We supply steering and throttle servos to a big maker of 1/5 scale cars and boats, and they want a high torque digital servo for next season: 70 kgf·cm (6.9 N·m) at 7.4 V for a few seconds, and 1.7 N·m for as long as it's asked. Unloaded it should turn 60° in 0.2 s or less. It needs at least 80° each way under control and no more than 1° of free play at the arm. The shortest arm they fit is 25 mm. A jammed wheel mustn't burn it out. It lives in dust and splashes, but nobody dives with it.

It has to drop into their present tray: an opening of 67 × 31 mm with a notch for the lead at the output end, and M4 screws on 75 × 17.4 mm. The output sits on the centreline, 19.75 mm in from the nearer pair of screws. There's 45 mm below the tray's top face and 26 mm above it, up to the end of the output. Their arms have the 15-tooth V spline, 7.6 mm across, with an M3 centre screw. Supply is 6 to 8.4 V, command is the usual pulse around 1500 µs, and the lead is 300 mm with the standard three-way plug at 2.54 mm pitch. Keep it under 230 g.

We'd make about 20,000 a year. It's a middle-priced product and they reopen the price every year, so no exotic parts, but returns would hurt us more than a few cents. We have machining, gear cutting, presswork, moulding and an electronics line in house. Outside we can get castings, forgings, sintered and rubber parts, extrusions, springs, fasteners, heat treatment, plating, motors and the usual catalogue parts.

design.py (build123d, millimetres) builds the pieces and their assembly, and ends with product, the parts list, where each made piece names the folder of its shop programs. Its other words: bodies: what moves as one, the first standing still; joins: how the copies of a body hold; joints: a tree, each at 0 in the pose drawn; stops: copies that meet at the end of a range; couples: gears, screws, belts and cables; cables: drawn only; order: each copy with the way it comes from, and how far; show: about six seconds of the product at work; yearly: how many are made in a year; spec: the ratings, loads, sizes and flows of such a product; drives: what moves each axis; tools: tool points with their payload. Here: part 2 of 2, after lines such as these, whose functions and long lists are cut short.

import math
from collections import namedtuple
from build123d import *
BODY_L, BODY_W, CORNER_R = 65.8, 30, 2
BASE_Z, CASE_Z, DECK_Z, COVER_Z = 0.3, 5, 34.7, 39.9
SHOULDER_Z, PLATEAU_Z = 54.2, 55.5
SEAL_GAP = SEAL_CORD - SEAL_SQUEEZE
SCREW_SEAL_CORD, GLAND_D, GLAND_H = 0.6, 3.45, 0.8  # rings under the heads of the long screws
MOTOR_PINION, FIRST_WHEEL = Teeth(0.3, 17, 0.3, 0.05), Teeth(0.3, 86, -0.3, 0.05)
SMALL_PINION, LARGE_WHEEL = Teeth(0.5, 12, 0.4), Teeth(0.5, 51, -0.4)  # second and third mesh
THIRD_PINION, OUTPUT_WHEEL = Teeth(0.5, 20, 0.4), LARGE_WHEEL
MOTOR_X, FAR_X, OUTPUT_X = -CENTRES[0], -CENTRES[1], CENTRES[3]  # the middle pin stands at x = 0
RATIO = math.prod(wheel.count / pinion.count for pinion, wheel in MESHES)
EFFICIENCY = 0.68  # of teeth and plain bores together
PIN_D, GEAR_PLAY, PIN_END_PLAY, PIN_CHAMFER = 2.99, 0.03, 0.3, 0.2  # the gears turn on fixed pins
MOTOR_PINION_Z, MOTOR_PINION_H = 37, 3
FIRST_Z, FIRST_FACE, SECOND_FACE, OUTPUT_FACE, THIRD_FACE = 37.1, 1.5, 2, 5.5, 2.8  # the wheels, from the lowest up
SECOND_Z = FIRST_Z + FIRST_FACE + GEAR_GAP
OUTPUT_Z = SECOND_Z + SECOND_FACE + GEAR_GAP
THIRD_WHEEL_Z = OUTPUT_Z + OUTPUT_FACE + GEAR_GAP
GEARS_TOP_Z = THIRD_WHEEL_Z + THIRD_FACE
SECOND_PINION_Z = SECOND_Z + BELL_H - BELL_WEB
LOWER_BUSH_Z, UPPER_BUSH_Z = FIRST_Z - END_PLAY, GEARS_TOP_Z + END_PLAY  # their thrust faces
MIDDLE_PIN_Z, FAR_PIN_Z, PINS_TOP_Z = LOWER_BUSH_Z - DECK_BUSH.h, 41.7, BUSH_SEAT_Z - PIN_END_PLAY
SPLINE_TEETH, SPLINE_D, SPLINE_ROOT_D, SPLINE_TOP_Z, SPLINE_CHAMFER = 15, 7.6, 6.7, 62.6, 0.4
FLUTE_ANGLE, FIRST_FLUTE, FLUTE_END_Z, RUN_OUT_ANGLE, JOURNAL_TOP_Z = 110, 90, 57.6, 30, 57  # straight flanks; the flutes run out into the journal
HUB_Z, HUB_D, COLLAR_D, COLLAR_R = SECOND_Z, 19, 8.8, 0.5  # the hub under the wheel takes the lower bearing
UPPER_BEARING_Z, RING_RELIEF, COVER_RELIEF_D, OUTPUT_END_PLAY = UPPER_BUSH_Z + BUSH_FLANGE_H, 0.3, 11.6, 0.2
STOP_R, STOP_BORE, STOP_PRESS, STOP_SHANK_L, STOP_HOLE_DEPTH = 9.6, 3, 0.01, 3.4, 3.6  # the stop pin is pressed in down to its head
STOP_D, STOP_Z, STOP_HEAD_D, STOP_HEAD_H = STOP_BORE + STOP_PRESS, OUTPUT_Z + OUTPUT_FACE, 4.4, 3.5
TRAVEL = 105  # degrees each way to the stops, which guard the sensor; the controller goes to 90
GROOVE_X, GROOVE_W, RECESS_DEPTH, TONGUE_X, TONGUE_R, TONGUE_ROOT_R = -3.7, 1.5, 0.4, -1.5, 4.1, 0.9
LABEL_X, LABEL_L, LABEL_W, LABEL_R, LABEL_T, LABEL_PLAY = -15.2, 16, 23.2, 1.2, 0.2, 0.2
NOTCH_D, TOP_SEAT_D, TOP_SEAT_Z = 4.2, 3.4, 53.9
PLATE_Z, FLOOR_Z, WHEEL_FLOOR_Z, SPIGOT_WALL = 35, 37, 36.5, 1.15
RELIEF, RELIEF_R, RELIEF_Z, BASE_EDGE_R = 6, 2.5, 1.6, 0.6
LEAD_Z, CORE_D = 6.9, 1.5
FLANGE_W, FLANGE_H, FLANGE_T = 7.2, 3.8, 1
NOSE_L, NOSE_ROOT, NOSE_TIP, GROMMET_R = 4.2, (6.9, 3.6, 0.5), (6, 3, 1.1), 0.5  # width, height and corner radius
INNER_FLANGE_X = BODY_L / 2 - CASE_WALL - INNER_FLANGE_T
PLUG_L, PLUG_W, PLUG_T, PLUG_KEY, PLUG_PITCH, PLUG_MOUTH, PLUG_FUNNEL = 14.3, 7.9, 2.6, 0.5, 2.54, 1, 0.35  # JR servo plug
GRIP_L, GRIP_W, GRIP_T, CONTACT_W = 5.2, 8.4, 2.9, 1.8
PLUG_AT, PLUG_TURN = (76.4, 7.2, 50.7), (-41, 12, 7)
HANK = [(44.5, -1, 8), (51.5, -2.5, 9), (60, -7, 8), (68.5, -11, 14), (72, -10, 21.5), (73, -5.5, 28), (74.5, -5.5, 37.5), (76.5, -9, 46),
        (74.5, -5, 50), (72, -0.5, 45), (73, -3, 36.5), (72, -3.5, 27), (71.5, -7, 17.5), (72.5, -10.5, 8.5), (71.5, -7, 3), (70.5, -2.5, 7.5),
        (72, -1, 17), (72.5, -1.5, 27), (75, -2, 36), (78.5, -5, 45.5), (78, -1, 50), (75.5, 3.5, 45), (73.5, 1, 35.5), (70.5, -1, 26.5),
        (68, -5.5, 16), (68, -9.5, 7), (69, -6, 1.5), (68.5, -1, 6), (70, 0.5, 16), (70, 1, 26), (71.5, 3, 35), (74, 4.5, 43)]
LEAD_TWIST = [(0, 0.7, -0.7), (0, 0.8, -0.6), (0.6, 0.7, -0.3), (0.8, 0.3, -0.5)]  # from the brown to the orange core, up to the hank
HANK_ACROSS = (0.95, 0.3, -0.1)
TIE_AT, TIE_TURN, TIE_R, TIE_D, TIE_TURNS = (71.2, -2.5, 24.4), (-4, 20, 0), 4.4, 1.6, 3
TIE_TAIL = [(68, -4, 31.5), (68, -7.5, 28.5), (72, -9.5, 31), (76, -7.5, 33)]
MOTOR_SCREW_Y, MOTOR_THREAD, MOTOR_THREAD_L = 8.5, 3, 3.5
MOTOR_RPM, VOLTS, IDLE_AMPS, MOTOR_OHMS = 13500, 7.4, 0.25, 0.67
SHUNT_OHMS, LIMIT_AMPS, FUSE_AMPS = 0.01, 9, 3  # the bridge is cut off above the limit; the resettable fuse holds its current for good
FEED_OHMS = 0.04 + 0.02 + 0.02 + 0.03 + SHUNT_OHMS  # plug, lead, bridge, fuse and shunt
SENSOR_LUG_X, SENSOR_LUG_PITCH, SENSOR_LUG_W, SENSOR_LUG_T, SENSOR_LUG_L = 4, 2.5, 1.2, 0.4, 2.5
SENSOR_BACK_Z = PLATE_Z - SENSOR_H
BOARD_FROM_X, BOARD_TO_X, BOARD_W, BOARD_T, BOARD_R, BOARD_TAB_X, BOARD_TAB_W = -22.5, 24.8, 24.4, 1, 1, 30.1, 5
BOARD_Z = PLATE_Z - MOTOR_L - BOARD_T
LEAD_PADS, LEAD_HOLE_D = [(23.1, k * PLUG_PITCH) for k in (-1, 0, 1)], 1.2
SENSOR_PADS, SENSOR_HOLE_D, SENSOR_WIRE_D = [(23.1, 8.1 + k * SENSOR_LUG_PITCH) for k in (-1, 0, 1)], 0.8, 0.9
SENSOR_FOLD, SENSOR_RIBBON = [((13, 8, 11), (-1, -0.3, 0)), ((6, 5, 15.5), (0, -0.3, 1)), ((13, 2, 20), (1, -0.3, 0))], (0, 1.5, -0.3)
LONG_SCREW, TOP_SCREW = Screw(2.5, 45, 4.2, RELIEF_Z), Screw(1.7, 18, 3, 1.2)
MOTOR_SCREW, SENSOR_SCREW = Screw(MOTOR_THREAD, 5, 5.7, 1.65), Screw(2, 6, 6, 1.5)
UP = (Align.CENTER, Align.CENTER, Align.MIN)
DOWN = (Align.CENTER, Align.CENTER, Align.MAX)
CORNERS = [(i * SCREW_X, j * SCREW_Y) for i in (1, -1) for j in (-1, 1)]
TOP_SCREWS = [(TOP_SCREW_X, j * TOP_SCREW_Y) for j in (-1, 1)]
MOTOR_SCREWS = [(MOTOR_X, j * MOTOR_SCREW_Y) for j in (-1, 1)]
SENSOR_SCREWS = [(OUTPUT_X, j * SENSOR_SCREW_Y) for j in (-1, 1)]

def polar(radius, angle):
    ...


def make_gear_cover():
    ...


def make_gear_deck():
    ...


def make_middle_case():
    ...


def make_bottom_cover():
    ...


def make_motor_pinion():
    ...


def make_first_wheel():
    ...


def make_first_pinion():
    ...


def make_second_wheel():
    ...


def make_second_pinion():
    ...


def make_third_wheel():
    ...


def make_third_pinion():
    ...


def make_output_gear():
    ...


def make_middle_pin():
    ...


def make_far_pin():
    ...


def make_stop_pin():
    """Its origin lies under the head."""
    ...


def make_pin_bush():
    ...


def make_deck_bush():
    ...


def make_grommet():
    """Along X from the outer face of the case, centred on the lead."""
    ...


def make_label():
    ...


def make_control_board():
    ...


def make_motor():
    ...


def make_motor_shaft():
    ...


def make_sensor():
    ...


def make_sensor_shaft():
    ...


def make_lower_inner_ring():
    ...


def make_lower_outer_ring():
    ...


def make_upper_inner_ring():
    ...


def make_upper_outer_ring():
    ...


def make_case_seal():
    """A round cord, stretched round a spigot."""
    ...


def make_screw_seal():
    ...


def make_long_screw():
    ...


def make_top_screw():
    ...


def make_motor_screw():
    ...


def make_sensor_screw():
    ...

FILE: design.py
def make_plug():
    """Along Z from the face at which the cores enter."""
    with BuildPart() as plug:
        Box(PLUG_W, PLUG_T, PLUG_L, align=UP)
        chamfer(plug.edges().filter_by(Axis.Z).group_by(Axis.Y)[0], PLUG_KEY)
        chamfer(plug.faces().sort_by(Axis.Z)[-1].edges(), PIN_CHAMFER)
        Box(GRIP_W, GRIP_T, GRIP_L, align=UP)
        with GridLocations(PLUG_PITCH, 0, 3, 1):
            Box(CONTACT_W, CONTACT_W, PLUG_L - 1, align=UP, mode=Mode.SUBTRACT)
            Box(PLUG_MOUTH, PLUG_MOUTH, PLUG_L, align=UP, mode=Mode.SUBTRACT)
        chamfer([edge for mouth in plug.faces().sort_by(Axis.Z)[-1].inner_wires() for edge in mouth.edges()], PLUG_FUNNEL)
    return plug.part


def make_plug_contact():
    """A crimp barrel, and a socket for a 0.64 square pin."""
    with BuildPart() as contact:
        Box(CONTACT_W, CONTACT_W, PLUG_L - 1, align=UP)
        Cylinder(CORE_D / 2, GRIP_L / 2, align=UP, mode=Mode.SUBTRACT)
        with Locations((0, 0, PLUG_L)):
            Box(0.64, 0.64, PLUG_L / 2, align=DOWN, mode=Mode.SUBTRACT)
    return contact.part


def meshed(turn, teeth, mate, toward):
    """How far a gear is turned to mesh with one that is turned by turn, and from which it lies toward that angle."""
    return (toward + 180 + 180 / mate.count - (turn - toward) * teeth.count / mate.count) % (360 / mate.count)


THIRD_TURN = meshed(0, OUTPUT_WHEEL, THIRD_PINION, 180)
SECOND_TURN = meshed(THIRD_TURN, LARGE_WHEEL, SMALL_PINION, 180)
FIRST_TURN = meshed(SECOND_TURN, LARGE_WHEEL, SMALL_PINION, 0)
MOTOR_TURN = meshed(FIRST_TURN, FIRST_WHEEL, MOTOR_PINION, 180)
FLIP = (180, 0, 0)
PLUG_PLACE = Location(PLUG_AT, PLUG_TURN)


def way(point, direction):
    return ["case", [round(v, 2) for v in Vector(point)], [round(v, 3) for v in Vector(direction).normalized()]]


def lead_core(k):
    """Core -1, 0 or 1 of the flat lead: from its pad through grommet and hank into its contact."""
    plug = Plane(PLUG_PLACE)
    nose = BODY_L / 2 + FLANGE_T + NOSE_L
    line = [Vector(p) for p in [(nose, 0, LEAD_Z), *HANK, PLUG_AT]]
    points = [way((*LEAD_PADS[k + 1], BOARD_Z + BOARD_T), (1, 0, 1.3)), *[way((x, k * CORE_D, LEAD_Z), (1, 0, 0)) for x in (INNER_FLANGE_X, nose)]]
    for i, (before, here, after) in enumerate(zip(line, line[1:], line[2:])):
        along = ((here - before).normalized() + (after - here).normalized()).normalized()
        across = Vector(LEAD_TWIST[i] if i < len(LEAD_TWIST) else HANK_ACROSS)
        points.append(way(here + (across - along * across.dot(along)).normalized() * k * CORE_D, along))
    return [*points, way(plug.from_local_coords((k * PLUG_PITCH, 0, 0)), plug.z_dir), way(plug.from_local_coords((k * PLUG_PITCH, 0, GRIP_L / 2)), plug.z_dir)]


def sensor_wire(k):
    """Wire -1, 0 or 1, from the board to the sensor's lug, with a fold of slack so that the board can be drawn out."""
    lug = (OUTPUT_X + SENSOR_LUG_X, k * SENSOR_LUG_PITCH, SENSOR_BACK_Z - SENSOR_LUG_L)
    fold = [way(Vector(point) + Vector(SENSOR_RIBBON) * k, direction) for point, direction in SENSOR_FOLD]
    return [way((*SENSOR_PADS[k + 1], BOARD_Z + BOARD_T), (0, 0, 1)), *fold, way(lug, (0, 0, 1))]


def twist_tie():
    """Turns round the hank, and the twisted tail."""
    tie, points = Plane(Location(TIE_AT, TIE_TURN)), []
    for k in range(6 * TIE_TURNS + 1):
        angle = math.radians(120 + 60 * k)
        here = tie.from_local_coords((*polar(TIE_R, angle), TIE_D * k / 6))
        points.append(way(here, tie.from_local_coords((*polar(TIE_R, angle + math.pi / 2), TIE_D / (2 * math.pi))) - tie.origin))
    tail = [Vector(p) for p in [points[-1][1], *TIE_TAIL, TIE_TAIL[-1]]]
    return points + [way(here, after - before) for before, here, after in zip(tail, tail[1:], tail[2:])]


if __name__ == "__main__":
    pin_bush, seal, screw_seal, contact = make_pin_bush(), make_case_seal(), make_screw_seal(), make_plug_contact()
    long_screw, top_screw, motor_screw, sensor_screw = make_long_screw(), make_top_screw(), make_motor_screw(), make_sensor_screw()
    assembly = Compound(children=[
        Location((0, 0, CASE_Z)) * make_middle_case(),  # Middle case-1
        Location((0, 0, DECK_Z + SEAL_GAP)) * make_gear_deck(),  # Gear deck-1
        Location((0, 0, COVER_Z)) * make_gear_cover(),  # Gear cover-1
        Location((0, 0, CASE_Z - SEAL_GAP)) * make_bottom_cover(),  # Bottom cover-1
        *[Location((0, 0, z)) * seal for z in (DECK_Z + SEAL_GAP / 2, CASE_Z - SEAL_GAP / 2)],  # Case seal
        Location((LABEL_X, 0, PLATEAU_Z - RECESS_DEPTH)) * make_label(),  # Label-1
        Location((MOTOR_X, 0, PLATE_Z)) * make_motor(),  # Motor-1
        Location((MOTOR_X, 0, PLATE_Z)) * make_motor_shaft(),  # Motor shaft-1
        Location((MOTOR_X, 0, MOTOR_PINION_Z), MOTOR_TURN) * make_motor_pinion(),  # Motor pinion-1
        Location((0, 0, FIRST_Z), FIRST_TURN) * make_first_wheel(),  # First wheel-1
        Location((0, 0, FIRST_Z), FIRST_TURN) * make_first_pinion(),  # First pinion-1
        Location((FAR_X, 0, SECOND_Z), SECOND_TURN) * make_second_wheel(),  # Second wheel-1
        Location((FAR_X, 0, SECOND_PINION_Z), SECOND_TURN) * make_second_pinion(),  # Second pinion-1
        Location((0, 0, THIRD_WHEEL_Z), THIRD_TURN) * make_third_wheel(),  # Third wheel-1
        Location((0, 0, GEARS_TOP_Z), (180, 0, -THIRD_TURN)) * make_third_pinion(),  # Third pinion-1
        Location((OUTPUT_X, 0, HUB_Z)) * make_output_gear(),  # Output gear-1
        Location((OUTPUT_X + STOP_R, 0, STOP_Z)) * make_stop_pin(),  # Stop pin-1
        Location((OUTPUT_X, 0, HUB_Z)) * make_lower_inner_ring(),  # Lower inner ring-1
        Location((OUTPUT_X, 0, HUB_Z)) * make_lower_outer_ring(),  # Lower outer ring-1
        Location((OUTPUT_X, 0, UPPER_BEARING_Z)) * make_upper_inner_ring(),  # Upper inner ring-1
        Location((OUTPUT_X, 0, UPPER_BEARING_Z)) * make_upper_outer_ring(),  # Upper outer ring-1
        Location((0, 0, MIDDLE_PIN_Z)) * make_middle_pin(),  # Middle pin-1
        Location((FAR_X, 0, FAR_PIN_Z)) * make_far_pin(),  # Far pin-1
        Location((0, 0, LOWER_BUSH_Z), FLIP) * make_deck_bush(),  # Deck bush-1
        *[Location((x, 0, UPPER_BUSH_Z)) * pin_bush for x in (0, FAR_X)],  # Pin bush
        Location((OUTPUT_X, 0, PLATE_Z)) * make_sensor(),  # Sensor-1
        Location((OUTPUT_X, 0, PLATE_Z)) * make_sensor_shaft(),  # Sensor shaft-1
        Location((0, 0, BOARD_Z)) * make_control_board(),  # Control board-1
        Location((BODY_L / 2, 0, LEAD_Z)) * make_grommet(),  # Grommet-1
        PLUG_PLACE * make_plug(),  # Plug-1
        *[PLUG_PLACE * Location((k * PLUG_PITCH, 0, 0)) * contact for k in (-1, 0, 1)],  # Plug contact
        *[Location((x, y, RELIEF_Z), FLIP) * long_screw for x, y in CORNERS],  # Long screw
        *[Location((x, y, RELIEF_Z + GLAND_H / 2)) * screw_seal for x, y in CORNERS],  # Screw seal
        *[Location((x, y, TOP_SEAT_Z), 25) * top_screw for x, y in TOP_SCREWS],  # Top screw
        *[Location((x, y, FLOOR_Z)) * motor_screw for x, y in MOTOR_SCREWS],  # Motor screw
        *[Location((x, y, SENSOR_BACK_Z), FLIP) * sensor_screw for x, y in SENSOR_SCREWS],  # Sensor screw
    ])

NYLON, BRASS, BLACK = "PA6-GF30", "brass C360", "#303032 plastic"
GEAR_STEEL, RING_STEEL = "case-hardening steel 16MnCr5", "bearing steel 100Cr6"
MOTOR = "brushed DC motor 370, 7.4 V, 13500 rpm, 55 mN m and 11 A at stall, knurled shaft"  # bears 2.5 A for good, and a stall for seconds
SENSOR = "servo potentiometer 13 mm, 5k linear, 220 degrees, blade shaft"
LOWER_BEARING, UPPER_BEARING = "open ball bearing 618/8 C3, 8 x 16 x 4", "sealed ball bearing 618/8-2RS C3, 8 x 16 x 4"
LEAD = "servo lead 3 x 20 AWG, 300 mm, with JR plug"
TORQUE_PER_AMP = (VOLTS - IDLE_AMPS * MOTOR_OHMS) / (MOTOR_RPM * math.pi / 30) * RATIO * EFFICIENCY  # N m at the spline
STALL_AMPS = min(LIMIT_AMPS, VOLTS / (MOTOR_OHMS + FEED_OHMS))
STALL_TORQUE, RATED_TORQUE = 6.9, 1.7  # N m; the current limit gives 7.1
RATED_WATTS = round(VOLTS * (IDLE_AMPS + RATED_TORQUE / TORQUE_PER_AMP))
SHORT_ARM, LONG_ARM = 25, 50  # the user's arms, on the spline
ABOVE, BELOW = [0, 0, 1], [0, 0, -1]


def forming(size, pitch, length):
    """The thread at the tip of a screw that forms its own in plastic."""
    return [{"male": True, "d": size.d, "pitch": -pitch, "from": [0, 0, length - size.length], "to": [0, 0, -size.length]}]


def copies(piece, count):
    return [f"{piece}-{k + 1}" for k in range(count)]


def put(names, side, travel):
    return {"put": names if isinstance(names, list) else [names], "from": side, "travel": travel}


def spins(name, x):
    return {"name": name, "type": "hinge", "on": "case", "moves": name, "at": [x, 0, OUTPUT_Z], "axis": ABOVE}


product = {
    "name": "Giant digital servo, 70 kgf cm",
    "yearly": 20000,
    "pieces": {
        "Middle case": {"folder": "middle_case", "material": "aluminium 6063-T6", "finish": "#c8323a anodised aluminium"},
        "Gear deck": {"folder": "gear_deck", "material": NYLON, "finish": BLACK},
        "Gear cover": {"folder": "gear_cover", "material": NYLON, "finish": BLACK},
        "Bottom cover": {"folder": "bottom_cover", "material": NYLON, "finish": BLACK},
        "Label": {"folder": "label", "material": "PET", "finish": "#3c3c40 plastic"},
        "Motor pinion": {"folder": "motor_pinion", "material": BRASS, "finish": "brass"},
        "First wheel": {"folder": "first_wheel", "material": BRASS, "finish": "brass"},
        "First pinion": {"folder": "first_pinion", "material": GEAR_STEEL, "finish": "blackened steel"},
        "Second wheel": {"folder": "second_wheel", "material": GEAR_STEEL, "finish": "blackened steel"},
        "Second pinion": {"folder": "second_pinion", "material": GEAR_STEEL, "finish": "blackened steel"},
        "Third wheel": {"folder": "third_wheel", "material": GEAR_STEEL, "finish": "blackened steel"},
        "Third pinion": {"folder": "third_pinion", "material": GEAR_STEEL, "finish": "blackened steel"},
        "Output gear": {"folder": "output_gear", "material": GEAR_STEEL, "finish": "nickel steel"},
        "Middle pin": {"folder": "middle_pin", "material": RING_STEEL, "finish": "ground steel"},
        "Far pin": {"folder": "far_pin", "material": RING_STEEL, "finish": "ground steel"},
        "Stop pin": {"folder": "stop_pin", "material": RING_STEEL, "finish": "ground steel"},
        "Pin bush": {"folder": "pin_bush", "material": BRASS, "finish": "brass"},
        "Deck bush": {"folder": "deck_bush", "material": BRASS, "finish": "brass"},
        "Control board": {"folder": "control_board", "material": "FR4", "finish": "red plastic"},
        "Grommet": {"folder": "grommet", "material": "rubber NBR", "finish": "black rubber"},
        "Case seal": {"bought": "O-ring 56 x 0.8, NBR", "material": "rubber NBR", "finish": "black rubber", "grams": 0.11},
        "Screw seal": {"bought": "O-ring 2.5 x 0.6, NBR", "material": "rubber NBR", "finish": "black rubber", "grams": 0.004},
        "Motor": {"bought": MOTOR, "material": "steel", "finish": "zinc steel", "grams": 50,
                  "threads": [{"male": False, "d": MOTOR_THREAD, "pitch": 0.5, "from": [0, y, 0], "to": [0, y, -MOTOR_THREAD_L]} for _, y in MOTOR_SCREWS]},
        "Motor shaft": {"bought": MOTOR, "material": "steel", "finish": "steel", "grams": 1},
        "Sensor": {"bought": SENSOR, "material": "PBT-GF30", "finish": "black plastic", "grams": 2},
        "Sensor shaft": {"bought": SENSOR, "material": "acetal (POM)", "finish": "black plastic", "grams": 0.3},
        "Lower inner ring": {"bought": LOWER_BEARING, "material": RING_STEEL, "finish": "steel", "grams": 0.9},
        "Lower outer ring": {"bought": LOWER_BEARING, "material": RING_STEEL, "finish": "steel", "grams": 2.3},
        "Upper inner ring": {"bought": UPPER_BEARING, "material": RING_STEEL, "finish": "steel", "grams": 0.9},
        "Upper outer ring": {"bought": UPPER_BEARING, "material": RING_STEEL, "finish": "steel", "grams": 2.2},
        "Plug": {"bought": LEAD, "material": "PBT-GF30", "finish": "#38383a plastic", "grams": 0.3},
        "Plug contact": {"bought": LEAD, "material": "phosphor bronze", "finish": "tin", "grams": 0.1},
        "Long screw": {"bought": "thread-forming pan head screw 2.5 x 45, full shank, cross recess", "material": "steel", "finish": "blackened steel", "grams": 1.9,
                       "threads": forming(LONG_SCREW, 0.8, 10)},
        "Top screw": {"bought": "thread-forming pan head screw 1.7 x 18, cross recess", "material": "steel", "finish": "blackened steel", "grams": 0.4,
                      "threads": forming(TOP_SCREW, 0.6, 7)},
        "Motor screw": {"bought": "ISO7380 M3x5"},  # set with threadlocker
        "Sensor screw": {"bought": "thread-forming washer head screw 2 x 6, cross recess", "material": "steel", "finish": "zinc steel", "grams": 0.3,
                         "threads": forming(SENSOR_SCREW, 0.7, SENSOR_SCREW.length)},
    },
    "bodies": {
        "case": ["Middle case-1"],
        "output": ["Output gear-1", "Stop pin-1", "Lower outer ring-1", "Upper inner ring-1", "Sensor shaft-1"],
        "third gear": ["Third wheel-1", "Third pinion-1"],
        "second gear": ["Second wheel-1", "Second pinion-1"],
        "first gear": ["First wheel-1", "First pinion-1"],
        "rotor": ["Motor shaft-1", "Motor pinion-1"],
    },
    "joins": [
        ["Motor pinion-1", "Motor shaft-1", "press"],
        *[[f"{stage} pinion-1", f"{stage} wheel-1", "press"] for stage in ("First", "Second", "Third")],
        ["Stop pin-1", "Output gear-1", "press"],
        ["Lower outer ring-1", "Output gear-1", "press"],
        ["Upper outer ring-1", "Gear cover-1", "press"],
        ["Deck bush-1", "Gear deck-1", "press"],
        ["Middle pin-1", "Deck bush-1", "press"],
        ["Far pin-1", "Gear deck-1", "press"],
        *[[name, "Gear cover-1", "press"] for name in copies("Pin bush", 2)],
        ["Motor-1", "Middle case-1", "glue"],  # heat-conducting silicone, which shears when the motor is pushed out
        ["Control board-1", "Motor-1", "solder"],
        ["Label-1", "Gear cover-1", "glue"],
    ],
    "joints": [
        {**spins("output", OUTPUT_X), "range": [-TRAVEL, TRAVEL]},
        spins("third gear", 0), spins("second gear", FAR_X), spins("first gear", 0), spins("rotor", MOTOR_X),
    ],
    "stops": [{"joint": "output", "at": end, "between": ["Stop pin-1", "Gear cover-1"]} for end in (-TRAVEL, TRAVEL)],
    "couples": [
        {"follows": "third gear", "drive": "output", "ratio": -OUTPUT_WHEEL.count / THIRD_PINION.count, "between": ["Third pinion-1", "Output gear-1"]},
        {"follows": "second gear", "drive": "third gear", "ratio": -LARGE_WHEEL.count / SMALL_PINION.count, "between": ["Second pinion-1", "Third wheel-1"]},
        {"follows": "first gear", "drive": "second gear", "ratio": -LARGE_WHEEL.count / SMALL_PINION.count, "between": ["First pinion-1", "Second wheel-1"]},
        {"follows": "rotor", "drive": "first gear", "ratio": -FIRST_WHEEL.count / MOTOR_PINION.count, "between": ["Motor pinion-1", "First wheel-1"]},
    ],
    "drives": [{"joint": "output", "by": ["Motor-1", "Motor shaft-1"], "rated": RATED_TORQUE, "peak": STALL_TORQUE, "speed": round(6 * MOTOR_RPM / RATIO), "brake": False}],
    "tools": [{"on": "Output gear-1", "at": [OUTPUT_X, 0, SPLINE_TOP_Z], "payload_kg": round(1000 * STALL_TORQUE / LONG_ARM / 9.81)}],
    # Supply: 6 to 8.4 V on the red and brown cores, from the user's pack, whose 10 A fuse guards the lead against a short. Cutting it stops the drive.
    # At 7.4 V: 0.25 A running, 2.3 A at rated torque, 9 A at stall. The plug bears 3 A for good, and a stall for seconds.
    # 5 V, 10 mA: from the board's regulator, for the controller and the sensor.
    # Motor: H-bridge of four MOSFETs (12 A), each with its own control line and interlocked in each leg; both low sides on short the motor and slow it.
    # Its tags are soldered into the board. No holding brake. Holding the rated torque turns 4 W into heat, and running at it 9 W, which leave through the case.
    # Overload: a shunt feeds the controller's comparator, which cuts the bridge above 9 A. A resettable fuse in the motor's line holds 3 A
    # and trips at 5 A, at a stall within seconds, whatever the controller does.
    # Sensor: three wires to the board, its wiper to the controller's converter.
    # Command: pulses of 3.3 or 5 V on the orange core, into the controller's comparator; 1500 us is the middle, and 10 us are one degree.
    # The controller is placed programmed: position loop, 6 us of dead time, 2.5 A as a lasting mean. That program is not written here
    "cables": [
        *[{"d": CORE_D, "finish": f"{colour} plastic", "through": lead_core(k)} for k, colour in ((-1, "#6b3f38"), (0, "#d43a3a"), (1, "#f08030"))],
        *[{"d": SENSOR_WIRE_D, "finish": f"{colour} plastic", "through": sensor_wire(k)} for k, colour in ((-1, "red"), (0, "white"), (1, "black"))],
        {"d": TIE_D, "finish": "white plastic", "through": twist_tie()},
    ],

    "order": [
        {"put": ["Middle case-1"]},
        {"group": "motor", "steps": [{"put": ["Motor-1", "Motor shaft-1"]}, put("Motor pinion-1", ABOVE, 10)]},
        {"group": "deck", "steps": [
            {"put": ["Gear deck-1"]},
            put("Deck bush-1", ABOVE, 15),
            put(["Middle pin-1", "Far pin-1"], ABOVE, 25),
            put(["Sensor-1", "Sensor shaft-1"], BELOW, 25),
            put(copies("Sensor screw", 2), BELOW, 12),
            put("Case seal-1", BELOW, 15),
            put("@motor", BELOW, 15),
            put(copies("Motor screw", 2), ABOVE, 25),
        ]},
        put("@deck", ABOVE, 40),
        {"group": "first gear", "steps": [{"put": ["First wheel-1"]}, put("First pinion-1", ABOVE, 8)]},
        put("@first gear", ABOVE, 22),
        {"group": "second gear", "steps": [{"put": ["Second wheel-1"]}, put("Second pinion-1", ABOVE, 8)]},
        put("@second gear", ABOVE, 20),
        {"group": "output", "steps": [{"put": ["Output gear-1"]}, put("Stop pin-1", ABOVE, 22), put(["Lower inner ring-1", "Lower outer ring-1"], BELOW, 8)]},
        put("@output", ABOVE, 15),
        {"group": "third gear", "steps": [{"put": ["Third wheel-1"]}, put("Third pinion-1", BELOW, 8)]},
        put("@third gear", ABOVE, 25),
        {"group": "cover", "steps": [{"put": ["Gear cover-1"]}, put(copies("Pin bush", 2), BELOW, 20),
                                     put(["Upper inner ring-1", "Upper outer ring-1"], BELOW, 20)]},
        put("@cover", ABOVE, 28),
        put(copies("Top screw", 2), ABOVE, 30),
        {"group": "board", "steps": [{"put": ["Control board-1"]}, put("Grommet-1", [1, 0, 0], 6)]},
        put("@board", BELOW, 15),
        put(["Plug-1", *copies("Plug contact", 3)], [1, 0, 0], 15),  # comes crimped on the lead, which is in the grommet already
        {"group": "bottom", "steps": [{"put": ["Bottom cover-1"]}, put("Case seal-2", ABOVE, 6), put(copies("Screw seal", 4), BELOW, 5)]},
        put("@bottom", BELOW, 12),
        put(copies("Long screw", 4), BELOW, 50),
        put("Label-1", ABOVE, 12),
    ],
    "show": [
        {"move": {"output": 60}, "seconds": 0.8}, {"move": {"output": -60}, "seconds": 1.2}, {"move": {"output": 90}, "seconds": 1.4},
        {"move": {"output": -90}, "seconds": 1.6}, {"move": {"output": 0}, "seconds": 1},
    ],
    "spec": {
        "grams": 200,
        "volts": VOLTS,
        "watts": RATED_WATTS,
        "loads": [{"joint": "output", "newton_metres": STALL_TORQUE},
                  {"on": "Output gear-1", "newtons": round(1000 * STALL_TORQUE / SHORT_ARM), "way": [0, 1, 0], "at": [OUTPUT_X, 0, (JOURNAL_TOP_Z + SPLINE_TOP_Z) / 2]}],
    },
}
